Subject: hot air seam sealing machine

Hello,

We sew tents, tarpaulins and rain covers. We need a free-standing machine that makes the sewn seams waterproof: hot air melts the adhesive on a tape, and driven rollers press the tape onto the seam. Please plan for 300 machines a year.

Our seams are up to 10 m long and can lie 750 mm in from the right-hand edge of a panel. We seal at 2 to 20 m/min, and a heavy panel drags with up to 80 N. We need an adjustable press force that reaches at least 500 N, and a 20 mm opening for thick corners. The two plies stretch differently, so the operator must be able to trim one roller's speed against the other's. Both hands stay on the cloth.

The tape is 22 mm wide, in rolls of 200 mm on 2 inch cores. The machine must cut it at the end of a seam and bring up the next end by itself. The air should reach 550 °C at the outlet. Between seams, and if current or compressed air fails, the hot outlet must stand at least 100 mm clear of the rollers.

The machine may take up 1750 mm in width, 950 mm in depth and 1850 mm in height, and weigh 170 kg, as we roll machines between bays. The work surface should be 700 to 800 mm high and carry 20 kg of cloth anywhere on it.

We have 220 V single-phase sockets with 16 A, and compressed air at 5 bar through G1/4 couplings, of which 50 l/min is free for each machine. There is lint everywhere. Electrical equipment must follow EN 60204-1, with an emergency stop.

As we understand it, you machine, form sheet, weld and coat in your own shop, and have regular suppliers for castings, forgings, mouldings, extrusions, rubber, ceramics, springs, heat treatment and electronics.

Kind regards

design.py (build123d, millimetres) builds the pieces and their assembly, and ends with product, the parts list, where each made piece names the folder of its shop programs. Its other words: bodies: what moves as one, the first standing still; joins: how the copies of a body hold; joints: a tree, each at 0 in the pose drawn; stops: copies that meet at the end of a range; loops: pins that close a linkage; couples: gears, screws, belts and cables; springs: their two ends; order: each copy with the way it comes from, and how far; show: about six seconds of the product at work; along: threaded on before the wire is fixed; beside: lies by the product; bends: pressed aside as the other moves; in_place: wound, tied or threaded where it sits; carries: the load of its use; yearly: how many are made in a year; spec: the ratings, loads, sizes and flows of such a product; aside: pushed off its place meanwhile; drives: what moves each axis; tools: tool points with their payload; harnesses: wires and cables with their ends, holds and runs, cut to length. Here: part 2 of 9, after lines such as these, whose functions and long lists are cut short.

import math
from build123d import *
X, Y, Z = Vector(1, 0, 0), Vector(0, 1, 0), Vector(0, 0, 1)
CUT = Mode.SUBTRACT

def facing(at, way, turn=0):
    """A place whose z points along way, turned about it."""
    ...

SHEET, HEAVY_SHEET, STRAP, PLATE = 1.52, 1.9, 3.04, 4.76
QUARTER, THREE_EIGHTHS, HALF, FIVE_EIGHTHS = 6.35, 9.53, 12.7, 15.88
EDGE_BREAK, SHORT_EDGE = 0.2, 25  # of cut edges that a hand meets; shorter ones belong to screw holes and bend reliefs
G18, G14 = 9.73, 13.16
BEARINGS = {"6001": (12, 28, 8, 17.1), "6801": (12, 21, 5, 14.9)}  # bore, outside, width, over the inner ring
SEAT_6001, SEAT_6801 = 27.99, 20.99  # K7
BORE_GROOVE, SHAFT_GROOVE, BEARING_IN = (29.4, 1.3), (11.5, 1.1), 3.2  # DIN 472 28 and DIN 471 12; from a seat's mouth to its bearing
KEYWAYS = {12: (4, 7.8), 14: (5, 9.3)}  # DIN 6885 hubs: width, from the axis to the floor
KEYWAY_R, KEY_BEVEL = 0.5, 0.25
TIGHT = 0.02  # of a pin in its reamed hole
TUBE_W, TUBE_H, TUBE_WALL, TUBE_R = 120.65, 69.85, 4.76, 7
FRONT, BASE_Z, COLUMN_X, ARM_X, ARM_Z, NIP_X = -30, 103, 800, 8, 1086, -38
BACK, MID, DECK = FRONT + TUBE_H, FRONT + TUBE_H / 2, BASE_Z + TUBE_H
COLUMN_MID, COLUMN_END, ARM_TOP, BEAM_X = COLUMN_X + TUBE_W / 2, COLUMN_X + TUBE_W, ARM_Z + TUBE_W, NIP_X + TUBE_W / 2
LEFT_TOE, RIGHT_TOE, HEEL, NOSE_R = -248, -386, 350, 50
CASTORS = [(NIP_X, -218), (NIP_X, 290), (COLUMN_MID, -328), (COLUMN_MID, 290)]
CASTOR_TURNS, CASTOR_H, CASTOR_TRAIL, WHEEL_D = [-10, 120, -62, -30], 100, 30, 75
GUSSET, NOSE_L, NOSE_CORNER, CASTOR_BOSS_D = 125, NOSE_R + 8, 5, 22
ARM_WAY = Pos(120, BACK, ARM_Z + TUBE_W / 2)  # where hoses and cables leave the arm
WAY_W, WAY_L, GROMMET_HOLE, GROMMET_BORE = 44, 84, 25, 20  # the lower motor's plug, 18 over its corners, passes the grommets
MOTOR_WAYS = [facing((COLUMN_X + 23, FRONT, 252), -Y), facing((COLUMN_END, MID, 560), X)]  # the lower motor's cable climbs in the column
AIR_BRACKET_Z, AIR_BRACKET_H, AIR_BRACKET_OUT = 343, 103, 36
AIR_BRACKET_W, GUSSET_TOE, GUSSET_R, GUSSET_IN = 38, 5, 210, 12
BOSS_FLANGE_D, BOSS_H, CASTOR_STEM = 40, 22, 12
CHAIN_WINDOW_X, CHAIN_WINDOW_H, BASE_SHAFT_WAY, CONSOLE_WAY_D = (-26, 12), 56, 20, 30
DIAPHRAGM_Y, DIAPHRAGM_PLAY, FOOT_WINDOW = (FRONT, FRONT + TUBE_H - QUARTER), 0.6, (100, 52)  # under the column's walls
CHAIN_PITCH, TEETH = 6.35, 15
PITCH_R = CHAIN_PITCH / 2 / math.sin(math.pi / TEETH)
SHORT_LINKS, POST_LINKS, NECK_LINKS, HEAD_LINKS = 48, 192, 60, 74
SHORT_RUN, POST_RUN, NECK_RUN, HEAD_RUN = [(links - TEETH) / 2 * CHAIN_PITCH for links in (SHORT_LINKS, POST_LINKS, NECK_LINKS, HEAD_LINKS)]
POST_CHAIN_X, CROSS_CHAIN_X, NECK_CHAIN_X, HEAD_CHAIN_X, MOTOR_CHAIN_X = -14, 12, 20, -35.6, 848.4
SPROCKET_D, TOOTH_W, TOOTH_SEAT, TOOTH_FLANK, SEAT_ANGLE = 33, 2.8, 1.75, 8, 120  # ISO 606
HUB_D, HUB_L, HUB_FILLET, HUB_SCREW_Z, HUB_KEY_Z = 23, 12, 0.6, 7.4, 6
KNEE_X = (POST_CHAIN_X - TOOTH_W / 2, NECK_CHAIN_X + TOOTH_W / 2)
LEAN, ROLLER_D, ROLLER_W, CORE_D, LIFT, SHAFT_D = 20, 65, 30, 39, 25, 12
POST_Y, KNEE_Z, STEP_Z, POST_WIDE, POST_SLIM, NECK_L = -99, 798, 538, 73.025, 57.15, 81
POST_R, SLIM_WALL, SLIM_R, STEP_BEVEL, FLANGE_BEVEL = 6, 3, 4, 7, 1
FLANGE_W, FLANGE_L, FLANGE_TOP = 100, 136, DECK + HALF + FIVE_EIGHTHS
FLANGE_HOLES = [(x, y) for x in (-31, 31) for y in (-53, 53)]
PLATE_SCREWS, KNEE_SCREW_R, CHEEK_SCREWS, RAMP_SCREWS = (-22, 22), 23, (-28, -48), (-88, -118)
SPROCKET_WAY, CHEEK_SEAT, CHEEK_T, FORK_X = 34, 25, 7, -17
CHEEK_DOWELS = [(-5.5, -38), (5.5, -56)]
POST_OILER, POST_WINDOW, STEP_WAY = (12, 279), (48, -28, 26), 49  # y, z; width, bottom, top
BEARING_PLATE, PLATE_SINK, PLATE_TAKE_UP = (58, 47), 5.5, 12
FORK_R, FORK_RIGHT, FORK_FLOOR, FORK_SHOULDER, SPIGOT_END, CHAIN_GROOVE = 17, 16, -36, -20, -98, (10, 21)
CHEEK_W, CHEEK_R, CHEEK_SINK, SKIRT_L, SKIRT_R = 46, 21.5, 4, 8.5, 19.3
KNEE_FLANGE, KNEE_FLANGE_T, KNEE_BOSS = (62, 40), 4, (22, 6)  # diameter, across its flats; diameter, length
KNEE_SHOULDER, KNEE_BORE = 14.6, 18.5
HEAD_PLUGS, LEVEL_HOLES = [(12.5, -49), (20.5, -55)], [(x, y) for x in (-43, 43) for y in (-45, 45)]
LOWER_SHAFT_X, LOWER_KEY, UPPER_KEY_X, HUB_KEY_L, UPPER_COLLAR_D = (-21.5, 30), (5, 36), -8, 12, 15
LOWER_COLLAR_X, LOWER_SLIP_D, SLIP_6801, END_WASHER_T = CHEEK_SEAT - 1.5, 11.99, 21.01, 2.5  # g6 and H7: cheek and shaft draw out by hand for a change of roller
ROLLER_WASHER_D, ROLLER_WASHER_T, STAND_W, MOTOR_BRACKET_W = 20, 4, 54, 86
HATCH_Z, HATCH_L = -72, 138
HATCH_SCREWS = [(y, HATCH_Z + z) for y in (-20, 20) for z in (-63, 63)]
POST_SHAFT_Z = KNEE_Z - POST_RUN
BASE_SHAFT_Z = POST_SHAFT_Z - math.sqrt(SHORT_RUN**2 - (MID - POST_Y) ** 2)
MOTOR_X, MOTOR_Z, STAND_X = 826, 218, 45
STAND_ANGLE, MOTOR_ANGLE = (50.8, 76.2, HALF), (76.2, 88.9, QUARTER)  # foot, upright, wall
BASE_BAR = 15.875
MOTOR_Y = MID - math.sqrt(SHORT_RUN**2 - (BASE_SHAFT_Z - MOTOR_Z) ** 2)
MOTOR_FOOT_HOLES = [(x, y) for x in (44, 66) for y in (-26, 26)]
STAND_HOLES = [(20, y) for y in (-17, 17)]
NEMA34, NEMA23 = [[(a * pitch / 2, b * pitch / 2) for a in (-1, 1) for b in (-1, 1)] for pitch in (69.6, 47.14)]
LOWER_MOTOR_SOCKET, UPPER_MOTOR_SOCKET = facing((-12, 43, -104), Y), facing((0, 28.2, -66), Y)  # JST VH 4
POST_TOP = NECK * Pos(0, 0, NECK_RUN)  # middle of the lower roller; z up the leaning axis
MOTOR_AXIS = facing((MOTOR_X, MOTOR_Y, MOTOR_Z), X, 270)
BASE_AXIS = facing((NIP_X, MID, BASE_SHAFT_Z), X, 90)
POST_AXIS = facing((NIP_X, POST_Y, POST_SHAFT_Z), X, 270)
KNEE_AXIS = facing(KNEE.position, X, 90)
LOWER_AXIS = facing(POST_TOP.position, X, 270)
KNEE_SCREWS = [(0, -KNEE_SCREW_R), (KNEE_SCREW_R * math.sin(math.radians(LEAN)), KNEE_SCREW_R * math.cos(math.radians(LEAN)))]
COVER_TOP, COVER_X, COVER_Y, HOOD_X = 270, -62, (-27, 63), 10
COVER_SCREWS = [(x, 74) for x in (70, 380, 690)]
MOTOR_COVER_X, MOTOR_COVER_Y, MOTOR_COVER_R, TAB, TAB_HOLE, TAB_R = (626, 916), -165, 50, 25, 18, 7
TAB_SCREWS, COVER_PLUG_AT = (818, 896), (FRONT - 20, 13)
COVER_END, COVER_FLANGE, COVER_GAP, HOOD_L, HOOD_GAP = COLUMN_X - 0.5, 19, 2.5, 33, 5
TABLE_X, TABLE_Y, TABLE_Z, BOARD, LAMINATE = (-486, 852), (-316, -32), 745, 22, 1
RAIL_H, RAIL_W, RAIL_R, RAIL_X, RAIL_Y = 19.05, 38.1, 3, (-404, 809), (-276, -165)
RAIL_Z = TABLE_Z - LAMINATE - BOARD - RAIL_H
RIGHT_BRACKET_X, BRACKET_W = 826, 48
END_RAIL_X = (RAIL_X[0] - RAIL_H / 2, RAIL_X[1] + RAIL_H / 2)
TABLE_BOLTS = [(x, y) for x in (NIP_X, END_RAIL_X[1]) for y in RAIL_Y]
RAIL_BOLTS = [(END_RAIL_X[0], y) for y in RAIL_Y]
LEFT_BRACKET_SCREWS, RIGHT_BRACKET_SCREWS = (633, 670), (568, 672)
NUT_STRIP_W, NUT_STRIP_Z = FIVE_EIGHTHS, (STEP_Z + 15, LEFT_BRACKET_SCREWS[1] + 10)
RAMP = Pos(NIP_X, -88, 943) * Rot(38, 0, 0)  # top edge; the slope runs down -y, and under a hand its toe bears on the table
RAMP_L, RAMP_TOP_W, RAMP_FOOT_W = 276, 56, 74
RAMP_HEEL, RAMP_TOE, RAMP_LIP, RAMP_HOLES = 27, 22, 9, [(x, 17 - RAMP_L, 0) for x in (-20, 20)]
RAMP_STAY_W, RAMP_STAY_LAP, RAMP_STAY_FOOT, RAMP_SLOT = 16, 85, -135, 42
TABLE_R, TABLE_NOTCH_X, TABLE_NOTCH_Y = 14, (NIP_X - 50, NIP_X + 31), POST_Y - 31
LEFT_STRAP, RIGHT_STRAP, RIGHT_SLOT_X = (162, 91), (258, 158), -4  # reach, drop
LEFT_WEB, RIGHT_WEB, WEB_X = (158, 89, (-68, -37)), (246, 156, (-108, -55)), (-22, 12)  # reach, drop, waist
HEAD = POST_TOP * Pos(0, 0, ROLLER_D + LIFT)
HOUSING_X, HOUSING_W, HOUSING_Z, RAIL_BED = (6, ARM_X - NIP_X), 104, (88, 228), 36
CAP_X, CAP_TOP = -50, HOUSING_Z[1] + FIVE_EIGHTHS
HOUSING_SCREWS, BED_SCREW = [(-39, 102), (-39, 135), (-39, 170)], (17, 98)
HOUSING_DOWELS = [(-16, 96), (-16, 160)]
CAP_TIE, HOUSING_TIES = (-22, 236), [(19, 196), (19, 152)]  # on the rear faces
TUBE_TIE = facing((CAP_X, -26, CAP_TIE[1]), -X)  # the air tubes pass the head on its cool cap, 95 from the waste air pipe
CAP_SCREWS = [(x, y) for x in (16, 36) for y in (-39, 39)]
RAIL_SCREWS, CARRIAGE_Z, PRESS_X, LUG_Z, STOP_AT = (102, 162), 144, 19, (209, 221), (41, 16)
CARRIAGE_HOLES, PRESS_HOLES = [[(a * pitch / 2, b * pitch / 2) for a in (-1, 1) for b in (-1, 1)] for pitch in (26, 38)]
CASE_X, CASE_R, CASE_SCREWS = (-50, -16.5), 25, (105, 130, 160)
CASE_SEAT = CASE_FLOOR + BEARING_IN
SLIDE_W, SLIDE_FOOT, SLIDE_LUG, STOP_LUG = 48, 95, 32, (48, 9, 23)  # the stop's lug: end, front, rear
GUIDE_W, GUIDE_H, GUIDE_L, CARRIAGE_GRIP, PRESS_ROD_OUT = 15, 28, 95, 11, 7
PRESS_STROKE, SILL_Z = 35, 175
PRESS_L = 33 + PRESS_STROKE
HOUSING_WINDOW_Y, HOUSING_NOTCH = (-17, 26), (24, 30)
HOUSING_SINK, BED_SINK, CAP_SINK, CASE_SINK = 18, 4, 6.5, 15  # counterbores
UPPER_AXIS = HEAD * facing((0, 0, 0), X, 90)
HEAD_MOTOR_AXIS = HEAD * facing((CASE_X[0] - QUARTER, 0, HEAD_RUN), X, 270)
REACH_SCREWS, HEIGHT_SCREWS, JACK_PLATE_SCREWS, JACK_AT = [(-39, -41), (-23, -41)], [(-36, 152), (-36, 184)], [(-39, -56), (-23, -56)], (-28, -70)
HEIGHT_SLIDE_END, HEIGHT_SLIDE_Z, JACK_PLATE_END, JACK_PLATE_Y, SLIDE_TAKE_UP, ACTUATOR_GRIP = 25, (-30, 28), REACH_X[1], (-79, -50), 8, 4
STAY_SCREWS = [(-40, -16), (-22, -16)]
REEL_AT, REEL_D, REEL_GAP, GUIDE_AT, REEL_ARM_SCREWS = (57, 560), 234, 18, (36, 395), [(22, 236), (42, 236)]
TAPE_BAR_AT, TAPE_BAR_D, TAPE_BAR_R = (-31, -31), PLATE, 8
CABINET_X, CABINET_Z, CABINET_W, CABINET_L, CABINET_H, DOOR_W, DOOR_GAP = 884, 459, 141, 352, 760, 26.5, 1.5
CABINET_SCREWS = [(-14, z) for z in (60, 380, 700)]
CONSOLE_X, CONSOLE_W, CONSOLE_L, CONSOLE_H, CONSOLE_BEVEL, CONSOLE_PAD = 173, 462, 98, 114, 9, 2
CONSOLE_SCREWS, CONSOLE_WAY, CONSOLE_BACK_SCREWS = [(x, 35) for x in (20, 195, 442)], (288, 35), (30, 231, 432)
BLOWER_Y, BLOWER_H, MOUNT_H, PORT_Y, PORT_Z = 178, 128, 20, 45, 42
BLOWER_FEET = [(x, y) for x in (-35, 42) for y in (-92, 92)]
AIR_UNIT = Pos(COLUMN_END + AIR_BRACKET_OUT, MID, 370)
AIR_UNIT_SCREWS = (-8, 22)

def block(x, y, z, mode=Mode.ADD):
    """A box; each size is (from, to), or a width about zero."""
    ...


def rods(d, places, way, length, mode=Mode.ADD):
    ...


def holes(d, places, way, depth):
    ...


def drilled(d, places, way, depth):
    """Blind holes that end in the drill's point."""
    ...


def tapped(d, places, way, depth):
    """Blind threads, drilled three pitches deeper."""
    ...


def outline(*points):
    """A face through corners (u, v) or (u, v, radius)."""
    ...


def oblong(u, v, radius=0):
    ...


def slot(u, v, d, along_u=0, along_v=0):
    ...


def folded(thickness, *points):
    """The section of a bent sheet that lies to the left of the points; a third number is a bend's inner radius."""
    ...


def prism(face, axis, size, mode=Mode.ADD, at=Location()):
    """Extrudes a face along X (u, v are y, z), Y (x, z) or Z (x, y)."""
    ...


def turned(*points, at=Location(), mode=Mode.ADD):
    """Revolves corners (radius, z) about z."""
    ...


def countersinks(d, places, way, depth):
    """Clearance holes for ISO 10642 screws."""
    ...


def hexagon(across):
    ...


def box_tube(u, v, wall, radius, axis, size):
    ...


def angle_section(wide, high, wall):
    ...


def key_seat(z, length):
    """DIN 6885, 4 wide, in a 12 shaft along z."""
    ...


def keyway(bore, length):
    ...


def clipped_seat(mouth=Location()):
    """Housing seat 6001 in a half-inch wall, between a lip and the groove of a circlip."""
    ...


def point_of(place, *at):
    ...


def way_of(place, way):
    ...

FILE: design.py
# ---------------------------------------------------------------- Frame

def foot_tube(x, toe):
    box_tube(TUBE_W, (0, TUBE_H), TUBE_WALL, TUBE_R, Y, (toe, HEEL))
    prism(outline((toe, 0), (HEEL, 0), (HEEL, TUBE_H, NOSE_R), (toe, TUBE_H, NOSE_R)), X, TUBE_W + 2, Mode.INTERSECT)
    for end in (toe, HEEL):
        prism(oblong(TUBE_W - 2 * TUBE_WALL, (end - NOSE_L, end + NOSE_L), NOSE_CORNER), Z, (TUBE_H / 2, TUBE_H), CUT)
    holes(CASTOR_BOSS_D + 0.5, [(0, y, 0) for at, y in CASTORS if at == x], Z, TUBE_WALL)


def make_left_foot():
    with BuildPart() as piece:
        foot_tube(NIP_X, LEFT_TOE)
        holes(10, [(x, POST_Y + y, TUBE_H) for x, y in FLANGE_HOLES], -Z, TUBE_WALL)  # for the tips of the post's screws
    return piece.part


def make_right_foot():
    with BuildPart() as piece:
        foot_tube(COLUMN_MID, RIGHT_TOE)
        holes(6, [(MOTOR_X - COLUMN_MID + x, MOTOR_Y + y, TUBE_H) for x, y in MOTOR_FOOT_HOLES], -Z, 6)
        holes(4, [(x - COLUMN_MID, MOTOR_COVER_Y - TAB_HOLE, TUBE_H) for x in TAB_SCREWS], -Z, 6)
        holes(8, [(x, BLOWER_Y + y, TUBE_H) for x, y in BLOWER_FEET], -Z, 6)
        prism(oblong(*FOOT_WINDOW, 8), Z, (TUBE_H - 6, TUBE_H), CUT, Pos(0, MID))  # the diaphragms are welded through it, and the column covers it
    return piece.part


def make_foot_diaphragm():
    wide, high = [size - 2 * TUBE_WALL - DIAPHRAGM_PLAY for size in (TUBE_W, TUBE_H)]
    with BuildPart() as piece:
        prism(oblong(wide, (0, high), 4), Y, (0, QUARTER))  # leads the column's moment into the cross beam
    return piece.part


def make_foot_nose():
    wide = TUBE_W - 2 * TUBE_WALL
    with BuildPart() as piece:
        prism(folded(STRAP, (NOSE_L, TUBE_H), (0, TUBE_H, NOSE_R - STRAP), (0, TUBE_WALL)), X, wide + 2)
        prism(oblong(wide, 2 * NOSE_L, NOSE_CORNER), Z, (0, TUBE_H + 1), Mode.INTERSECT)
        fillet(piece.edges().filter_by(Axis.Y).group_by(Axis.Z)[0], 2.5)
    return piece.part


def make_castor_boss():
    bore, spigot, rim, flange = CASTOR_STEM / 2, CASTOR_BOSS_D / 2, BOSS_FLANGE_D / 2, BASE_Z - CASTOR_H
    with BuildPart() as piece:
        turned((bore, 0), (rim, 0), (rim, flange), (spigot, flange), (spigot, BOSS_H - 1), (spigot - 1, BOSS_H), (bore, BOSS_H))  # tapped M12
    return piece.part


def make_cross_beam():
    with BuildPart() as piece:
        box_tube((FRONT, FRONT + TUBE_W), (0, TUBE_H), TUBE_WALL, TUBE_R, X, (0, COLUMN_X - BEAM_X))
        holes(6, [(STAND_X + x - BEAM_X, MID + y, TUBE_H) for x, y in STAND_HOLES], -Z, TUBE_WALL)
        holes(4, [(x - BEAM_X, y, TUBE_H) for x, y in COVER_SCREWS], -Z, TUBE_WALL)
    return piece.part


def make_column():
    shaft, front, side, foot = BASE_SHAFT_Z - DECK, -TUBE_H / 2, TUBE_W / 2, Vector(COLUMN_MID, MID, DECK)
    with BuildPart() as piece:
        box_tube(TUBE_W, TUBE_H, TUBE_WALL, TUBE_R, Z, (0, ARM_TOP - STRAP - DECK))
        holes(BASE_SHAFT_WAY, [(-side, 0, shaft)], X, TUBE_WALL)
        holes(SPROCKET_WAY, [(side, 0, shaft)], -X, TUBE_WALL)
        holes(5, [(side, y, shaft) for y in PLATE_SCREWS], -X, TUBE_WALL)
        prism(oblong(CHAIN_WINDOW_X, CHAIN_WINDOW_H, 8).moved(Pos(0, shaft)), Y, (front, front + TUBE_WALL), CUT)  # chain window
        holes(4, [(x - COLUMN_MID, front, COVER_TOP + TAB_HOLE - DECK) for x in TAB_SCREWS], Y, TUBE_WALL)
        holes(6, [(RIGHT_BRACKET_X + RIGHT_SLOT_X - COLUMN_MID, front, z - DECK) for z in RIGHT_BRACKET_SCREWS], Y, TUBE_WALL)
        holes(6, [(CABINET_X + x - COLUMN_MID, -front, CABINET_Z + z - DECK) for x, z in CABINET_SCREWS], -Y, TUBE_WALL)
        prism(slot(0, ARM_WAY.position.Z - DECK, WAY_W, along_v=WAY_L - WAY_W), X, TUBE_W, CUT)  # hoses and cables from cabinet to arm
        for place in MOTOR_WAYS:
            holes(GROMMET_HOLE, [place.position - foot], way_of(place, -Z), TUBE_WALL)
    return piece.part


def make_column_cap():
    with BuildPart() as piece:
        prism(oblong(TUBE_W, TUBE_H, TUBE_R), Z, (0, STRAP))
    return piece.part


def make_arm():
    with BuildPart() as piece:
        box_tube((0, TUBE_H), (0, TUBE_W), TUBE_WALL, TUBE_R, X, (ARM_X + THREE_EIGHTHS, COLUMN_X))
        holes(5, [(CONSOLE_X + x, y, TUBE_W) for x, y in CONSOLE_SCREWS], -Z, 6)
        holes(CONSOLE_WAY_D, [(CONSOLE_X + CONSOLE_WAY[0], CONSOLE_WAY[1], TUBE_W)], -Z, 6)
        prism(slot(ARM_WAY.position.X, TUBE_W / 2, WAY_W, WAY_L - WAY_W), Y, (TUBE_H - TUBE_WALL, TUBE_H), CUT)  # hoses and cables to the head
    return piece.part


def make_arm_end_plate():
    corner = Vector(ARM_X, FRONT, ARM_Z)
    with BuildPart() as piece:
        prism(oblong((0, TUBE_H), (0, TUBE_W), TUBE_R), X, (0, THREE_EIGHTHS))
        holes(6, [point_of(HEAD, HOUSING_X[1], y, z) - corner for y, z in (*HOUSING_SCREWS, BED_SCREW)], X, THREE_EIGHTHS)
        holes(5 - TIGHT, [point_of(HEAD, HOUSING_X[1], y, z) - corner for y, z in HOUSING_DOWELS], X, THREE_EIGHTHS)
    return piece.part


def make_gusset():
    with BuildPart() as piece:
        with BuildSketch(Plane.XZ):
            with BuildLine():
                Polyline((-GUSSET, -GUSSET_TOE), (-GUSSET, 0), (0, 0), (0, -GUSSET), (-GUSSET_TOE, -GUSSET))
                RadiusArc((-GUSSET, -GUSSET_TOE), (-GUSSET_TOE, -GUSSET), GUSSET_R)
            make_face()
        extrude(amount=-QUARTER)
    return piece.part


def make_air_bracket():
    with BuildPart() as piece:
        prism(folded(STRAP, (0, 0), (AIR_BRACKET_OUT, 0), (AIR_BRACKET_OUT, AIR_BRACKET_H), (0, AIR_BRACKET_H)), Y, AIR_BRACKET_W)
        holes(5.5, [(AIR_BRACKET_OUT, 0, AIR_UNIT.position.Z + z - AIR_BRACKET_Z) for z in AIR_UNIT_SCREWS], -X, STRAP)
    return piece.part


def make_post_pad():
    with BuildPart() as piece:
        prism(oblong(FLANGE_W, FLANGE_L, 3), Z, (0, HALF))
        holes(8, [(x, y, 0) for x, y in FLANGE_HOLES], Z, HALF)
    return piece.part


def make_way_edging():
    straight = WAY_L - WAY_W
    with BuildPart() as piece:
        prism(slot(0, 0, WAY_W, straight), Z, (-TUBE_WALL, 0))
        for lip in ((0, 1.5), (-TUBE_WALL - 1.5, -TUBE_WALL)):
            prism(slot(0, 0, WAY_W + 8, straight), Z, lip)
        prism(slot(0, 0, WAY_W - 3, straight), Z, 20, CUT)
    return piece.part


def make_column_grommet():
    neck, bore = GROMMET_HOLE / 2, GROMMET_BORE / 2
    with BuildPart() as piece:
        turned((bore, 2), (neck + 2.5, 2, 1.5), (neck + 2.5, 0), (neck, 0), (neck, -TUBE_WALL), (neck + 0.8, -TUBE_WALL), (neck - 0.5, -7.5), (bore, -7.5))
    return piece.part


def make_tie_mount():
    """A saddle for a cable tie; the bundle lies along x."""
    with BuildPart() as piece:
        prism(oblong(22, 14, 3), Z, (0, 9))
        block(5.5, 16, (5.4, 7.4), CUT)
        holes(4.5, [(0, 0, 0)], Z, 2)
        holes(8.6, [(0, 0, 2)], Z, 7)
    return piece.part


CASTOR_PLACES = [Pos(x, y, CASTOR_H) * Rot(0, 0, turn) for (x, y), turn in zip(CASTORS, CASTOR_TURNS)]
AXLE = (CASTOR_TRAIL, 0, WHEEL_D / 2 - CASTOR_H)


def make_castor_head():
    with BuildPart() as piece:
        turned((0, -12), (6, -12), (6, -5), (22, -5), (22, 0, 2), (6, 0), (6, 24), (5, 25), (0, 25))
    return piece.part


def castor_fork():
    x, _, z = AXLE
    turned((6.05, -5), (24, -5, 3), (25, -18), (6.05, -18))
    for side in (-1, 1):
        prism(outline((-19, -14), (36, -14, 6), (x + 12, z - 12, 10), (x - 12, z - 12, 10), (-12, -44, 30)), Y, tuple(sorted((side * 16.5, side * 19))))
        prism(hexagon(13).moved(Pos(x, z)), Y, tuple(sorted((side * 19, side * 26))))
    rods(8, [(x, -28, z)], Y, 56)


def make_castor_fork():
    with BuildPart() as piece:
        castor_fork()
    return piece.part


def make_castor_brake_fork():
    with BuildPart() as piece:
        castor_fork()
        prism(folded(2.5, (18, -17), (52, -19), (62, -29), (70, -30)), Y, 42)
        prism(outline((66, -21), (85, -28, 4), (85, 28, 4), (66, 21)), Z, (-30.5, -27.5))
        rods(7, [(46, -24, -19)], Y, 48)
    return piece.part


def make_castor_wheel():
    with BuildPart() as piece:
        turned((4.05, -16.2), (9, -16.2), (10, -10), (21, -10), (22, -15), (25, -15), (25, 15), (22, 15), (21, 10), (10, 10), (9, 16.2), (4.05, 16.2))
    return piece.part


def make_castor_tyre():
    with BuildPart() as piece:
        turned((25, -15), (WHEEL_D / 2, -15, 5), (WHEEL_D / 2, 15, 5), (25, 15))
    return piece.part


# ---------------------------------------------------------------- Post

def make_post_flange():
    with BuildPart() as piece:
        prism(oblong(FLANGE_W, FLANGE_L, 3), Z, (0, FIVE_EIGHTHS))
        chamfer(piece.edges().group_by(Axis.Z)[0] + piece.edges().group_by(Axis.Z)[-1], FLANGE_BEVEL)
        holes(10, [(x, y, 0) for x, y in FLANGE_HOLES], Z, FIVE_EIGHTHS)
        holes(5, [(x, y, 0) for x, y in LEVEL_HOLES], Z, FIVE_EIGHTHS)  # for jack screws, while the post is shimmed until the rollers are parallel
    return piece.part


def make_lower_post():
    shaft, side, (wide, low, high) = POST_SHAFT_Z - FLANGE_TOP, POST_WIDE / 2, POST_WINDOW
    with BuildPart() as piece:
        box_tube(POST_WIDE, POST_WIDE, TUBE_WALL, POST_R, Z, (0, STEP_Z - FLANGE_TOP))
        holes(SPROCKET_WAY, [(-side, 0, shaft)], X, POST_WIDE)
        holes(5, [(-side, y, shaft) for y in PLATE_SCREWS], X, POST_WIDE)
        prism(oblong(wide, (shaft + low, shaft + high), 6), Y, (side - 6, side), CUT)  # chain window
        holes(9, [(side, *POST_OILER)], -X, 6)  # for oiling the chain
    return piece.part


def make_post_step():
    with BuildPart() as piece:
        prism(oblong(POST_WIDE, POST_WIDE, 8), Z, (0, THREE_EIGHTHS))
        chamfer(piece.edges().group_by(Axis.Z)[-1], STEP_BEVEL)
        prism(oblong(STEP_WAY, STEP_WAY, 5), Z, (0, THREE_EIGHTHS), CUT)
    return piece.part


def make_upper_post():
    side = POST_SLIM / 2
    with BuildPart() as piece:
        box_tube(POST_SLIM, POST_SLIM, SLIM_WALL, SLIM_R, Z, (STEP_Z + THREE_EIGHTHS - KNEE_Z, 10))
        split(bisect_by=Plane.XY.rotated((-LEAN / 2, 0, 0)), keep=Keep.BOTTOM)
        holes(SPROCKET_WAY, [(-side, 0, 0)], X, 4)
        holes(4, [(-side, 0, -KNEE_SCREW_R)], X, 4)
        holes(6.6, [(0, -side, z - KNEE_Z) for z in LEFT_BRACKET_SCREWS], Y, 4)
        prism(slot(0, HATCH_Z, 38, along_v=HATCH_L - 56), X, (side - 4, side), CUT)  # for closing the chain
        holes(3, [(side, y, z) for y, z in HATCH_SCREWS], -X, 4)
    return piece.part


def make_nut_strip():
    with BuildPart() as piece:
        block(NUT_STRIP_W, (0, QUARTER), NUT_STRIP_Z)  # backs the thin wall under the table's screws, and is welded at the tube's mouth
        holes(6, [(0, 0, z) for z in LEFT_BRACKET_SCREWS], Y, QUARTER)
    return piece.part


def make_post_hatch():
    with BuildPart() as piece:
        prism(oblong(49, HATCH_L, 2), X, (0, SHEET))
        holes(3.4, [(0, y, z - HATCH_Z) for y, z in HATCH_SCREWS], X, SHEET)
    return piece.part


def make_post_neck():
    side = POST_SLIM / 2
    with BuildPart() as piece:
        box_tube(POST_SLIM, POST_SLIM, SLIM_WALL, SLIM_R, Z, (-10, NECK_L))
        split(bisect_by=Plane.XY.rotated((LEAN / 2, 0, 0)), keep=Keep.TOP)
        holes(SPROCKET_WAY, [(-side, 0, 0)], X, 4)
        holes(4, [(-side, 0, KNEE_SCREW_R)], X, 4)
        holes(5.5, [(0, -side, NECK_RUN + RAMP_SCREWS[0])], Y, POST_SLIM)
        holes(5, [(0, -side, NECK_RUN + RAMP_SCREWS[1])], Y, 4)
    return piece.part


def on_post_head(x, z):
    """A place on its slanting front."""
    seat = NECK_L - NECK_RUN
    slant = (POST_SLIM / 2 - FORK_R) / (FORK_R + 1 - seat)
    return facing((x, slant * (z - seat) - POST_SLIM / 2, z), Vector(0, -1, slant).normalized())


def make_post_head():
    side, seat, spigot = POST_SLIM / 2, NECK_L - NECK_RUN, POST_SLIM / 2 - SLIM_WALL - 0.15
    with BuildPart() as piece:
        prism(outline((-side, seat), (side, seat), (FORK_R, FORK_R + 1, FORK_R), (-FORK_R, FORK_R + 1, FORK_R)), X, (-side, CHEEK_SEAT))
        prism(oblong((FORK_X, FORK_RIGHT), (FORK_FLOOR, 30), 5), Y, 60, CUT)
        block((0, CHEEK_SEAT), 60, (FORK_SHOULDER, 20), CUT)
        for way in (-1, 1):  # the chain's two runs
            block((FORK_RIGHT - 1, CHEEK_SEAT), tuple(way * y for y in CHAIN_GROOVE), (seat, 0), CUT)
        block((1 - spigot, FORK_RIGHT - 2), 2 * spigot, (SPIGOT_END, seat))  # spigot in the neck
        holes(SEAT_6801, [(FORK_X, 0, 0)], -X, 5)  # housing seat 6801
        holes(17, [(FORK_X, 0, 0)], -X, 12)
        tapped(5, [(CHEEK_SEAT, 0, CHEEK_SCREWS[1])], -X, 9)
        holes(5, [(CHEEK_SEAT, 0, CHEEK_SCREWS[0])], -X, 10)
        drilled(3 - TIGHT, [(CHEEK_SEAT, y, z) for y, z in CHEEK_DOWELS], -X, 7.5)
        for way in (-1, 1):
            tapped(5, [(0, way * spigot, RAMP_SCREWS[0])], Y * -way, 11)
        spare, oiler = [on_post_head(*at) for at in HEAD_PLUGS]  # screws plug the thread for a seam guide and the chain's oil hole
        tapped(4, [spare.position], way_of(spare, -Z), 5.5)
        holes(4, [oiler.position], way_of(oiler, -Z), 8)
    return piece.part


def make_post_cheek():
    foot, crown = NECK_L - NECK_RUN, CHEEK_R + 1
    with BuildPart() as piece:
        prism(outline((-CHEEK_W / 2, foot), (CHEEK_W / 2, foot), (CHEEK_R, crown, CHEEK_R), (-CHEEK_R, crown, CHEEK_R)), X, (-SKIRT_L, CHEEK_T))
        block((-SKIRT_L, 0), CHEEK_W, (foot, FORK_SHOULDER + 0.5), CUT)
        prism(slot(0, -SKIRT_R, 2 * SKIRT_R, along_v=2 * SKIRT_R), X, (-SKIRT_L, 0), CUT)  # the skirt keeps fingers and fabric off the chain
        holes(SLIP_6801, [(0, 0, 0)], X, 5.2)  # housing seat 6801, floating
        holes(17, [(0, 0, 0)], X, 5.7)
        holes(5.5, [(0, 0, z) for z in CHEEK_SCREWS], X, CHEEK_T)
        holes(10, [(CHEEK_T, 0, z) for z in CHEEK_SCREWS], -X, CHEEK_SINK)
        drilled(3 + TIGHT, [(0, y, z) for y, z in CHEEK_DOWELS], X, 4.5)
    return piece.part


def make_bearing_plate():
    with BuildPart() as piece:
        prism(oblong(*BEARING_PLATE, 6), Z, (0, HALF))
        clipped_seat()
        for x in PLATE_SCREWS:
            prism(slot(x, 0, 5.6, along_v=PLATE_TAKE_UP), Z, (0, HALF), CUT)
            prism(slot(x, 0, 9.6, along_v=PLATE_TAKE_UP), Z, (HALF - PLATE_SINK, HALF), CUT)
    return piece.part


def tooth_gap():
    """The roller's seat and two flanks, about +x."""
    half = math.radians(SEAT_ANGLE / 2)
    centre, outward, along = Vector(PITCH_R, 0), Vector(-math.cos(half), math.sin(half)), Vector(math.sin(half), math.cos(half))
    foot = centre + outward * TOOTH_SEAT
    tip = foot + (outward * (1 - math.cos(math.pi / 6)) + along * math.sin(math.pi / 6)) * TOOTH_FLANK
    flank = Edge.make_tangent_arc(foot, along, tip)
    seat = Edge.make_three_point_arc(foot, centre - X * TOOTH_SEAT, (foot.X, -foot.Y))
    return Face(Wire([seat, flank, flank.mirror(Plane.XZ), Edge.make_line(tip, (tip.X, -tip.Y))]))


# ---------------------------------------------------------------- Rollers and their drives

def make_roller_core():
    half = ROLLER_W / 2
    with BuildPart() as piece:
        turned((6, -half - 2), (7.3, -half - 2), (7.3, -half), (CORE_D / 2, -half), (CORE_D / 2, half), (11, half), (11, half + 0.5), (6, half + 0.5))
        keyway(SHAFT_D, 40)  # keyed hub 12
    return piece.part


def make_roller_tread():
    half = ROLLER_W / 2
    with BuildPart() as piece:
        turned((CORE_D / 2, -half), (ROLLER_D / 2, -half, 1.5), (ROLLER_D / 2, half, 1.5), (CORE_D / 2, half))  # 80 Shore A
    return piece.part


def tooth_ring(z=0):
    """Fifteen teeth for 04C chain, with a gap on +x."""
    low, gap = z - TOOTH_W / 2, tooth_gap()
    rods(SPROCKET_D, [(0, 0, low)], Z, TOOTH_W)
    extrude([gap.moved(Pos(0, 0, low) * Rot(0, 0, k * 360 / TEETH)) for k in range(TEETH)], amount=TOOTH_W, dir=Z, mode=CUT)


def hub_root(radius, side):
    """Corners that blend a hub into this side of the tooth ring."""
    return [(radius + 1, side * TOOTH_W / 2), (radius, side * TOOTH_W / 2, HUB_FILLET)]


def hub_sprocket(bore):
    hub, end = HUB_D / 2, TOOTH_W / 2 + HUB_L
    tooth_ring()
    turned((0, 0), *hub_root(hub, 1), (hub, end), (0, end))
    holes(bore, [(0, 0, -TOOTH_W / 2)], Z, TOOTH_W + HUB_L)
    holes(4, [(0, 0, HUB_SCREW_Z)], -X, HUB_D)
    if bore in KEYWAYS:
        keyway(bore, 30)


SPROCKETS = [BASE_AXIS * Pos(0, 0, MOTOR_CHAIN_X - NIP_X), BASE_AXIS * Pos(0, 0, CROSS_CHAIN_X), POST_AXIS * Pos(0, 0, CROSS_CHAIN_X),
             POST_AXIS * Pos(0, 0, POST_CHAIN_X), UPPER_AXIS * Pos(0, 0, HEAD_CHAIN_X) * Rot(180, 0, 0)]
LOWER_PINION = MOTOR_AXIS * Pos(0, 0, MOTOR_CHAIN_X - MOTOR_X)
UPPER_PINION = HEAD_MOTOR_AXIS * Pos(0, 0, HEAD_CHAIN_X - CASE_X[0] + QUARTER) * Rot(180, 0, 0)


def make_sprocket():
    with BuildPart() as piece:
        hub_sprocket(SHAFT_D)  # keyed hub 12
    return piece.part


def make_lower_motor_sprocket():
    with BuildPart() as piece:
        hub_sprocket(14)  # keyed hub 14
    return piece.part


def make_upper_motor_sprocket():
    with BuildPart() as piece:
        hub_sprocket(8)  # its set screw bears on the shaft's flat
    return piece.part


def make_roller_sprocket():
    left, right = ROLLER_W / 2 + 0.5 - NECK_CHAIN_X, LOWER_COLLAR_X - NECK_CHAIN_X
    with BuildPart() as piece:
        tooth_ring()
        turned((0, left), (11, left), *hub_root(11, -1)[::-1], *hub_root(11, 1), (11, right), (0, right))
        holes(SHAFT_D, [(0, 0, left)], Z, right - left)
        keyway(SHAFT_D, 12)  # keyed hub 12
    return piece.part


def make_knee_sprocket():
    (left, right), seat, wide, bore = KNEE_X, SEAT_6801 / 2, BEARINGS["6801"][2], KNEE_BORE / 2
    with BuildPart() as piece:
        tooth_ring(POST_CHAIN_X)
        tooth_ring(NECK_CHAIN_X)
        rods(HUB_D, [(0, 0, left)], Z, right - left)
        turned((0, left), (seat, left), (seat, left + wide), (bore, left + wide), (bore, right - wide), (seat, right - wide), (seat, right), (0, right), mode=CUT)  # housing seats 6801
    return piece.part


def make_knee_stud():
    (left, right), (flange_d, flats), (boss_d, boss_l), wall = KNEE_X, KNEE_FLANGE, KNEE_BOSS, -POST_SLIM / 2
    with BuildPart() as piece:
        shaft((flange_d, wall - KNEE_FLANGE_T, wall), (boss_d, wall, wall + boss_l), (KNEE_SHOULDER, wall + boss_l, left), (SHAFT_D, left, right + 3))  # shaft seats 6801
        block(flats, 70, 100, Mode.INTERSECT)
        for x, y in KNEE_SCREWS:
            prism(slot(x, y, 4.5, along_v=4), Z, (wall - KNEE_FLANGE_T, wall), CUT)  # take-up of the neck chain
        clip_groove(right, 1)
    return piece.part


def make_knee_spacer():
    (left, right), wide = KNEE_X, BEARINGS["6801"][2]
    with BuildPart() as piece:
        sleeve(KNEE_SHOULDER, SHAFT_D + 0.2, left + wide, right - wide)  # between the inner rings
    return piece.part


def shaft(*steps, lead=0.5):
    """Steps (diameter, from, to) along z, with a lead-in at both ends."""
    (d0, start, _), (d1, _, end) = steps[0], steps[-1]
    corners = [(d / 2, z) for d, a, b in steps for z in (a, b)][1:-1]
    turned((0, start), (d0 / 2 - lead, start), (d0 / 2, start + lead), *corners, (d1 / 2, end - lead), (d1 / 2 - lead, end), (0, end))


def clip_groove(face, way):
    """For a DIN 471 circlip on a 12 shaft, from a bearing's face onward."""
    d, wide = SHAFT_GROOVE
    turned((d / 2, face), (SHAFT_D, face), (SHAFT_D, face + way * wide), (d / 2, face + way * wide), mode=CUT)


def make_base_shaft():
    left, right = STAND_X - BEARING_IN - NIP_X, MOTOR_CHAIN_X - TOOTH_W / 2 - NIP_X
    with BuildPart() as piece:
        shaft((SHAFT_D, CROSS_CHAIN_X - 4, left), (BASE_BAR, left, right), (SHAFT_D, right, COLUMN_END + HALF - 1 - NIP_X))  # shaft seats 6001
        clip_groove(left - BEARINGS["6001"][2], -1)
        for z in (CROSS_CHAIN_X, MOTOR_CHAIN_X - NIP_X):
            key_seat(z + HUB_KEY_Z, HUB_KEY_L)
    return piece.part


def make_post_shaft():
    end, seat = POST_WIDE / 2 + HALF - 1, -POST_WIDE / 2 - BEARING_IN
    with BuildPart() as piece:
        shaft((SHAFT_D, -end - 3, end))  # shaft seats 6001: located in the left one, and free in the right
        clip_groove(seat, 1)
        clip_groove(seat - BEARINGS["6001"][2], -1)
        for z in (POST_CHAIN_X, CROSS_CHAIN_X):
            key_seat(z + HUB_KEY_Z, HUB_KEY_L)
    return piece.part


def make_lower_roller_shaft():
    """Its end screw clamps the left bearing, the roller and the sprocket against the collar; the right bearing stays pressed on."""
    left, right = LOWER_SHAFT_X
    with BuildPart() as piece:
        shaft((LOWER_SLIP_D, left, LOWER_COLLAR_X), (KNEE_SHOULDER, LOWER_COLLAR_X, CHEEK_SEAT), (SHAFT_D, CHEEK_SEAT, right))
        key_seat(*LOWER_KEY)
        tapped(4, [(0, 0, left)], Z, 8.5)
    return piece.part


END_WASHER = LOWER_AXIS * facing((0, 0, FORK_X - BEARINGS["6801"][2]), -Z)


def make_shaft_end_washer():
    with BuildPart() as piece:
        sleeve(KNEE_SHOULDER, 4.3, 0, END_WASHER_T)  # bears on the inner ring only
    return piece.part


def make_upper_roller_shaft():
    shoulder = HEAD_CHAIN_X + TOOTH_W / 2
    with BuildPart() as piece:
        shaft((SHAFT_D, CASE_X[0] - 5, shoulder), (UPPER_COLLAR_D, shoulder, CASE_SEAT), (SHAFT_D, CASE_SEAT, ROLLER_W / 2))
        key_seat(HEAD_CHAIN_X - HUB_KEY_Z, HUB_KEY_L)
        key_seat(UPPER_KEY_X, HUB_KEY_L)
        tapped(6, [(0, 0, ROLLER_W / 2)], -Z, 13.5)
    return piece.part


def make_roller_washer():
    rim, top = ROLLER_WASHER_D / 2, ROLLER_WASHER_T
    with BuildPart() as piece:
        turned((3.3, 0), (rim, 0), (rim, top - 1), (rim - 1, top), (3.3, top))
    return piece.part


def make_shaft_stand():
    with BuildPart() as piece:
        prism(angle_section(*STAND_ANGLE).moved(Pos(-HALF, 0)), Y, STAND_W)
        clipped_seat(facing((0, 0, BASE_SHAFT_Z - DECK), -X))
        for x, y in STAND_HOLES:
            prism(slot(x, y, 6.6, along_v=4), Z, (0, HALF), CUT)  # take-up of the cross chain
    return piece.part


def make_motor_bracket():
    high = MOTOR_Z - DECK
    with BuildPart() as piece:
        prism(angle_section(*MOTOR_ANGLE), Y, MOTOR_BRACKET_W)
        chamfer(piece.edges().filter_by(Axis.X).group_by(Axis.Z)[-1], 6)
        holes(73.1, [(0, 0, high)], X, QUARTER)  # NEMA 34 mount
        holes(6, [(0, y, high + z) for y, z in NEMA34], X, QUARTER)
        for x, y in MOTOR_FOOT_HOLES:
            prism(slot(x, y, 6.6, along_v=6), Z, (0, QUARTER), CUT)  # take-up of the motor chain
    return piece.part


def stepper(side, length, flange, corner, pilot, pilot_h, shaft_d, pattern, hole, relief):
    block(side, side, (-length, 0))
    for turn in range(45, 360, 90):
        prism(oblong((side / math.sqrt(2) - corner / math.sqrt(2), side), side), Z, (-length, 0), CUT, Rot(0, 0, turn))
    rods(pilot, [(0, 0, 0)], Z, pilot_h)
    holes(hole, [(x, y, 0) for x, y in pattern], -Z, flange)
    for x, y in pattern:
        prism(oblong(4 * relief, 4 * relief, relief).moved(Pos(x + math.copysign(relief, x), y + math.copysign(relief, y))), Z, (-length, -flange), CUT)
    holes(shaft_d + 0.1, [(0, 0, pilot_h)], -Z, 20 + pilot_h)


def make_lower_motor():
    with BuildPart() as piece:
        stepper(86, 118, 9, 6, 73, 2, 14, NEMA34, 6.5, 7)
        prism(oblong(16.4, 9), Z, (-7.5, 0), CUT, LOWER_MOTOR_SOCKET)
    return piece.part


def make_lower_motor_shaft():
    with BuildPart() as piece:
        shaft((13.98, -20, 37))  # 14 h7
        prism(slot(0, 25, 4.97, along_v=17), X, (4, 9))  # its key, 5 h9
        chamfer(piece.edges().group_by(Axis.X)[-1], KEY_BEVEL)
    return piece.part

def make_upper_motor():
    with BuildPart() as piece:
        stepper(56.4, 76, 5, 2, 38.1, 1.6, 8, NEMA23, 5.1, 4.8)
        prism(oblong(16.4, 9), Z, (-7.5, 0), CUT, UPPER_MOTOR_SOCKET)
    return piece.part


def make_upper_motor_shaft():
    with BuildPart() as piece:
        shaft((8, -20, 21))
        block((-5, -3.5), 8, (6, 21), CUT)
    return piece.part


def chain_place(first, second):
    """The place of a chain between two sprockets, and how many pitches its first roller lies along the upper run."""
    way = (second.position - first.position).normalized()
    gap = way_of(first, X)
    phase = math.degrees(math.atan2(way.Z, way.Y) - math.atan2(gap.Z, gap.Y)) + 90
    return Location(Plane(first.position, x_dir=way, z_dir=X)), phase * TEETH / 360 % 1


def chain(links, phase):
    run = (links - TEETH) / 2
    length, rollers = run * CHAIN_PITCH, []
    for k in range(links // 2):
        angle = max(k + phase - run, 0) * 2 * math.pi / TEETH
        x, y = min(k + phase, run) * CHAIN_PITCH + PITCH_R * math.sin(angle), PITCH_R * math.cos(angle)
        rollers += [(x, y, -1.55), (length - x, -y, -1.55)]
    for z in ((-3.6, -1.55), (1.55, 3.6)):
        prism(slot(length / 2, 0, 2 * PITCH_R + 6, length), Z, z)
    prism(slot(length / 2, 0, 2 * PITCH_R - 6, length), Z, 8, CUT)
    rods(3.3, rollers, Z, 3.1)


MOTOR_CHAIN, CROSS_CHAIN = chain_place(LOWER_PINION, SPROCKETS[0]), chain_place(SPROCKETS[1], SPROCKETS[2])
POST_CHAIN = chain_place(SPROCKETS[3], KNEE_AXIS * Pos(0, 0, POST_CHAIN_X))
NECK_CHAIN = chain_place(KNEE_AXIS * Pos(0, 0, NECK_CHAIN_X), LOWER_AXIS * Pos(0, 0, NECK_CHAIN_X))
HEAD_CHAIN = chain_place(UPPER_PINION, SPROCKETS[4])


def make_motor_chain():
    with BuildPart() as piece:
        chain(SHORT_LINKS, MOTOR_CHAIN[1])
    return piece.part


def make_cross_chain():
    with BuildPart() as piece:
        chain(SHORT_LINKS, CROSS_CHAIN[1])
    return piece.part


def make_post_chain():
    with BuildPart() as piece:
        chain(POST_LINKS, POST_CHAIN[1])
    return piece.part


def make_neck_chain():
    with BuildPart() as piece:
        chain(NECK_LINKS, NECK_CHAIN[1])
    return piece.part


def make_head_chain():
    with BuildPart() as piece:
        chain(HEAD_LINKS, HEAD_CHAIN[1])
    return piece.part


# ---------------------------------------------------------------- Covers of the lower drive

def make_shaft_cover(edge_break=EDGE_BREAK):
    (front, back), top = COVER_Y, COVER_TOP - DECK
    with BuildPart() as piece:
        prism(folded(SHEET, (back + COVER_FLANGE, SHEET), (back, SHEET), (back, top), (front, top), (front, COVER_GAP)), X, (COVER_X, COVER_END))
        block((NIP_X - 4, NIP_X + 28), (front - 1, front + 3), (0, top - 12), CUT)  # for the chain
        holes(4.5, [(x, y, 0) for x, y in COVER_SCREWS], Z, SHEET)
        break_edges(piece.part, edge_break)
    return piece.part


def make_shaft_cover_end():
    front, back, top = COVER_Y[0] + SHEET, COVER_Y[1] - SHEET, COVER_TOP - DECK - SHEET
    with BuildPart() as piece:
        prism(outline((front, COVER_GAP), (back, COVER_GAP), (back, top, SHEET), (front, top, SHEET)), X, (0, SHEET))
    return piece.part


def make_shaft_cover_stop():
    front, back, top = BACK - 2 * TUBE_R, COVER_Y[1] - SHEET, COVER_TOP - DECK - SHEET
    with BuildPart() as piece:
        prism(outline((front, COVER_GAP), (back, COVER_GAP), (back, top, SHEET), (front, top)), X, (-SHEET, 0))  # shuts the cover behind the column
    return piece.part


def make_chain_hood():
    low = FLANGE_TOP + HOOD_GAP - COVER_TOP
    with BuildPart() as piece:
        prism(folded(SHEET, (HOOD_X, low), (HOOD_X, -1), (COVER_X, -1), (COVER_X, low)), Y, (-HOOD_L, 0))
    return piece.part


def make_motor_cover(edge_break=EDGE_BREAK):
    left, right, front, top = MOTOR_COVER_X[0] - COLUMN_X, MOTOR_COVER_X[1] - COLUMN_X, MOTOR_COVER_Y, COVER_TOP - DECK
    crown = (front, top, MOTOR_COVER_R - SHEET)
    with BuildPart() as piece:
        prism(folded(SHEET, (COVER_Y[0] - 0.3, top), crown, (front, 0)), X, (left, -1))
        prism(folded(SHEET, (FRONT - 5, top), crown, (front, 5)), X, (-1, 6))
        prism(folded(SHEET, (FRONT - SHEET, top + TAB), (FRONT - SHEET, top), crown, (front, SHEET), (front - TAB, SHEET)), X, (6, right))
        fillet(piece.edges().filter_by(Axis.Y).group_by(Axis.Z)[-1] + piece.edges().filter_by(Axis.Z).group_by(Axis.Y)[0], TAB_R)
        for x in TAB_SCREWS:
            prism(slot(x - COLUMN_X, top + TAB_HOLE, 4.5, along_u=8), Y, (FRONT - 2, FRONT), CUT)
            prism(slot(x - COLUMN_X, front - TAB_HOLE, 4.5, along_u=8), Z, (0, 2), CUT)
        break_edges(piece.part, edge_break)
    return piece.part


def make_motor_cover_end():
    front, top = MOTOR_COVER_Y + SHEET, COVER_TOP - DECK - SHEET
    with BuildPart() as piece:
        prism(outline((front, 0.5), (FRONT - 0.5, 0.5), (FRONT - 0.5, top), (front, top, MOTOR_COVER_R - SHEET)), X, (0, SHEET))
        holes(16, [(0, *COVER_PLUG_AT)], X, SHEET)
    return piece.part


def make_motor_cover_floor():
    with BuildPart() as piece:
        block((MOTOR_COVER_X[0] + SHEET - COLUMN_X, -1), (MOTOR_COVER_Y + SHEET, FRONT - 0.5), (0, SHEET))
    return piece.part


def make_blind_grommet():
    with BuildPart() as piece:
        turned((0, 1), (9, 1), (9, 0), (8, 0), (8, -SHEET), (8.7, -SHEET), (7.5, -3), (0, -3))
    return piece.part


# ---------------------------------------------------------------- Table and ramp

def table_top(thickness):
    prism(oblong(TABLE_X, TABLE_Y, TABLE_R), Z, (0, thickness))
    prism(oblong(TABLE_NOTCH_X, (TABLE_NOTCH_Y, 0), 7), Z, (0, thickness), CUT)


def make_table_board():
    with BuildPart() as piece:
        table_top(BOARD)
        holes(8.5, [(x, y, 0) for x, y in TABLE_BOLTS + RAIL_BOLTS], Z, 16)
    return piece.part


def make_table_laminate():
    with BuildPart() as piece:
        table_top(LAMINATE)
    return piece.part


def make_table_rail():
    with BuildPart() as piece:
        box_tube(RAIL_W, (0, RAIL_H), HEAVY_SHEET, RAIL_R, X, RAIL_X)
        holes(6.6, [(NIP_X, 0, 0)], Z, RAIL_H)
    return piece.part


def make_table_end_rail():
    with BuildPart() as piece:
        block(RAIL_H, (RAIL_Y[0] - RAIL_W / 2, RAIL_Y[1] + RAIL_W / 2), (0, RAIL_H))
        countersinks(6, [(0, y, 0) for y in RAIL_Y], Z, RAIL_H)
    return piece.part


def bracket_strap(reach, drop, x, screws, bolt_x, wall_y):
    """The origin is on the wall, under the rails."""
    prism(folded(PLATE, (0, -drop), (0, 0), (-reach, 0)), X, BRACKET_W)
    for z in screws:
        prism(slot(x, z - RAIL_Z, 6.6, along_v=10), Y, (-PLATE, 0), CUT)
    countersinks(6, [(bolt_x, y - wall_y, -PLATE) for y in RAIL_Y], Z, PLATE)


def bracket_web(reach, drop, waist):
    nose, heel = (-reach, -12), (-PLATE - 4, -drop)
    prism(outline((-PLATE, -drop), (-PLATE, -PLATE, PLATE), (-reach, -PLATE), nose, heel), X, (0, PLATE))
    hollow = Edge.make_three_point_arc(nose, waist, heel)
    holes(2 * hollow.radius, [(0, hollow.arc_center.X, hollow.arc_center.Y)], X, PLATE)


LEFT_BRACKET, RIGHT_BRACKET = Pos(NIP_X, POST_Y - POST_SLIM / 2, RAIL_Z), Pos(RIGHT_BRACKET_X, FRONT, RAIL_Z)


def make_left_table_bracket(edge_break=EDGE_BREAK):
    with BuildPart() as piece:
        bracket_strap(*LEFT_STRAP, 0, LEFT_BRACKET_SCREWS, 0, LEFT_BRACKET.position.Y)
        break_edges(piece.part, edge_break)
    return piece.part


def make_left_bracket_web(edge_break=EDGE_BREAK):
    with BuildPart() as piece:
        bracket_web(*LEFT_WEB)
        break_edges(piece.part, edge_break)
    return piece.part


def make_right_table_bracket(edge_break=EDGE_BREAK):
    with BuildPart() as piece:
        bracket_strap(*RIGHT_STRAP, RIGHT_SLOT_X, RIGHT_BRACKET_SCREWS, END_RAIL_X[1] - RIGHT_BRACKET_X, FRONT)
        break_edges(piece.part, edge_break)
    return piece.part


def make_right_bracket_web(edge_break=EDGE_BREAK):
    with BuildPart() as piece:
        bracket_web(*RIGHT_WEB)
        break_edges(piece.part, edge_break)
    return piece.part


def make_ramp(edge_break=EDGE_BREAK):
    inset, flare = 2 * SHEET, math.atan((RAMP_FOOT_W - RAMP_TOP_W) / 2 / RAMP_L)
    down, back = way_of(RAMP.inverse(), -Z), way_of(RAMP.inverse(), Y)
    heel = Vector(0, -RAMP_L, 0) + down * RAMP_HEEL
    toe = heel + back * RAMP_TOE
    with BuildPart() as piece:
        prism(folded(SHEET, (0, 0), (-RAMP_L, 0), (heel.Y, heel.Z), (toe.Y, toe.Z)), X, RAMP_FOOT_W - 2 * inset)
        for side in (-1, 1):
            edge = Pos(side * (RAMP_TOP_W / 2 - inset), 0, 0) * Rot(0, 0, side * math.degrees(flare))
            prism(oblong(tuple(sorted((0, side * 20))), (-RAMP_L - 1, 5)), Z, (-3, 1), CUT, edge)
            prism(folded(SHEET, *[(side * inset, -RAMP_LIP), (side * inset, 0), (-side, 0)][::side]), Y, (14 - RAMP_L, -1), at=edge)
            prism(outline((13 - RAMP_L, -inset), (13 - RAMP_L, -10), (60 - RAMP_L, -10)), X, tuple(sorted((0, side * 5))), CUT, edge)
        holes(11, RAMP_HOLES, -Z, SHEET)
        break_edges(piece.part, edge_break)
    return piece.part


def make_ramp_stay():
    wall = -POST_SLIM / 2
    high, low = [point_of(POST_TOP.inverse() * RAMP, 0, y, -SHEET) for y in (0, -RAMP_STAY_LAP)]
    apex = high + (low - high) * ((wall - high.Y) / (low.Y - high.Y))
    with BuildPart() as piece:
        prism(folded(PLATE, (wall, RAMP_STAY_FOOT), (wall, apex.Z, 6), (low.Y, low.Z)), X, RAMP_STAY_W)
        prism(slot(0, sum(RAMP_SCREWS) / 2, 5.6, along_v=RAMP_SLOT), Y, (wall - PLATE, wall), CUT)
    return piece.part


# ---------------------------------------------------------------- Press head

def make_head_housing():
    (left, right), (low, top), (notch_y, notch_h), channel = HOUSING_X, HOUSING_Z, HOUSING_NOTCH, SLIDE_W + 4
    with BuildPart() as piece:
        block(HOUSING_X, HOUSING_W, HOUSING_Z)
        block((left, RAIL_BED - 2), channel, HOUSING_Z, CUT)
        block((left, RAIL_BED), (-GUIDE_W / 2, channel / 2), HOUSING_Z, CUT)  # the rail lies against this edge
        prism(oblong((notch_y, 80), (low - 20, low + notch_h), 6.5), X, HOUSING_X, CUT)
        prism(oblong(HOUSING_WINDOW_Y, (SILL_Z, top + 10), 3.5), X, HOUSING_X, CUT)  # window; its sill stops the slide
        holes(4, [(right, 0, z) for z in RAIL_SCREWS], -X, right - RAIL_BED)  # rail bed 15
        holes(6.6, [(right, y, z) for y, z in (*HOUSING_SCREWS, BED_SCREW)], -X, right - left)
        holes(11, [(left, y, z) for y, z in HOUSING_SCREWS], X, HOUSING_SINK)
        holes(11, [(RAIL_BED, *BED_SCREW)], X, BED_SINK)
        holes(5 + TIGHT, [(right, y, z) for y, z in HOUSING_DOWELS], -X, right - left)
        tapped(6, [(x, y, top) for x, y in CAP_SCREWS], -Z, 14)
        tapped(4, [(x, HOUSING_W / 2, z) for x, z in HOUSING_TIES], -Y, 8)
    return piece.part


def make_head_cap():
    with BuildPart() as piece:
        block((CAP_X, HOUSING_X[1]), HOUSING_W, (0, FIVE_EIGHTHS))
        holes(22, [(PRESS_X, 0, 0)], Z, FIVE_EIGHTHS)
        holes(6.6, [(x, y, 0) for x, y in CAP_SCREWS] + [(PRESS_X + x, y, 0) for x, y in PRESS_HOLES], Z, FIVE_EIGHTHS)
        holes(11, [(x, y, FIVE_EIGHTHS) for x, y in CAP_SCREWS], -Z, CAP_SINK)
        holes(11, [(PRESS_X + x, y, 0) for x, y in PRESS_HOLES], Z, CAP_SINK)
        for x, y in REACH_SCREWS:
            prism(slot(x, y, 6.6, along_v=SLIDE_TAKE_UP), Z, (0, FIVE_EIGHTHS), CUT)
        holes(5, [(x, y, 0) for x, y in STAY_SCREWS], Z, FIVE_EIGHTHS)
        holes(4.8, [TAPE_BAR_AT], Z, FIVE_EIGHTHS)
        tapped(5, [(CAP_X, y, z - HOUSING_Z[1]) for y, z in REEL_ARM_SCREWS], X, 13)
        tapped(4, [(CAP_TIE[0], HOUSING_W / 2, CAP_TIE[1] - HOUSING_Z[1])], -Y, 8)
        tapped(4, [TUBE_TIE.position - Z * HOUSING_Z[1]], X, 8)
    return piece.part


def compact_cylinder(side, length, rod_d, bolt_d, pattern, port_d, ports):
    """The rear face is on z = 0; the ports face -y."""
    prism(oblong(side, side, 3), Z, (0, length))
    for turn in (0, 90, 180):
        for y in (-side / 6, side / 6):  # sensor grooves
            prism(oblong((side / 2 - 3, side), (y - 2.2, y + 2.2)), Z, (0, length), CUT, Rot(0, 0, turn))
    holes(rod_d + 0.1, [(0, 0, length)], -Z, length - 12)
    for z, way in ((0, Z), (length, -Z)):
        holes(bolt_d, [(x, y, z) for x, y in pattern], way, 12)
    holes(port_d, [(0, -side / 2, z) for z in ports], Y, 7)


PRESS = HEAD * Pos(PRESS_X, 0, CAP_TOP + PRESS_L) * Rot(180, 0, 0)
PRESS_PORTS = (9, PRESS_L - 9)  # G1/8
REED_SWITCH = PRESS * Pos(24.5, -52 / 6, PRESS_L - 29)  # in a groove of the cylinder
PRESS_THROTTLES = [PRESS * facing((0, -26, z), -Y, 270) for z in PRESS_PORTS]


def make_press_cylinder():
    with BuildPart() as piece:
        compact_cylinder(52, PRESS_L, 12, 6, PRESS_HOLES, G18, PRESS_PORTS)
        for x in (-12, 12):
            block((x - 2.2, x + 2.2), (-27, -23), (0, PRESS_L), CUT)
    return piece.part


def make_press_rod():
    with BuildPart() as piece:
        rods(12, [(0, 0, 12)], Z, PRESS_L + PRESS_ROD_OUT - 12)
        holes(8, [(0, 0, PRESS_L + PRESS_ROD_OUT)], -Z, 14)
    return piece.part
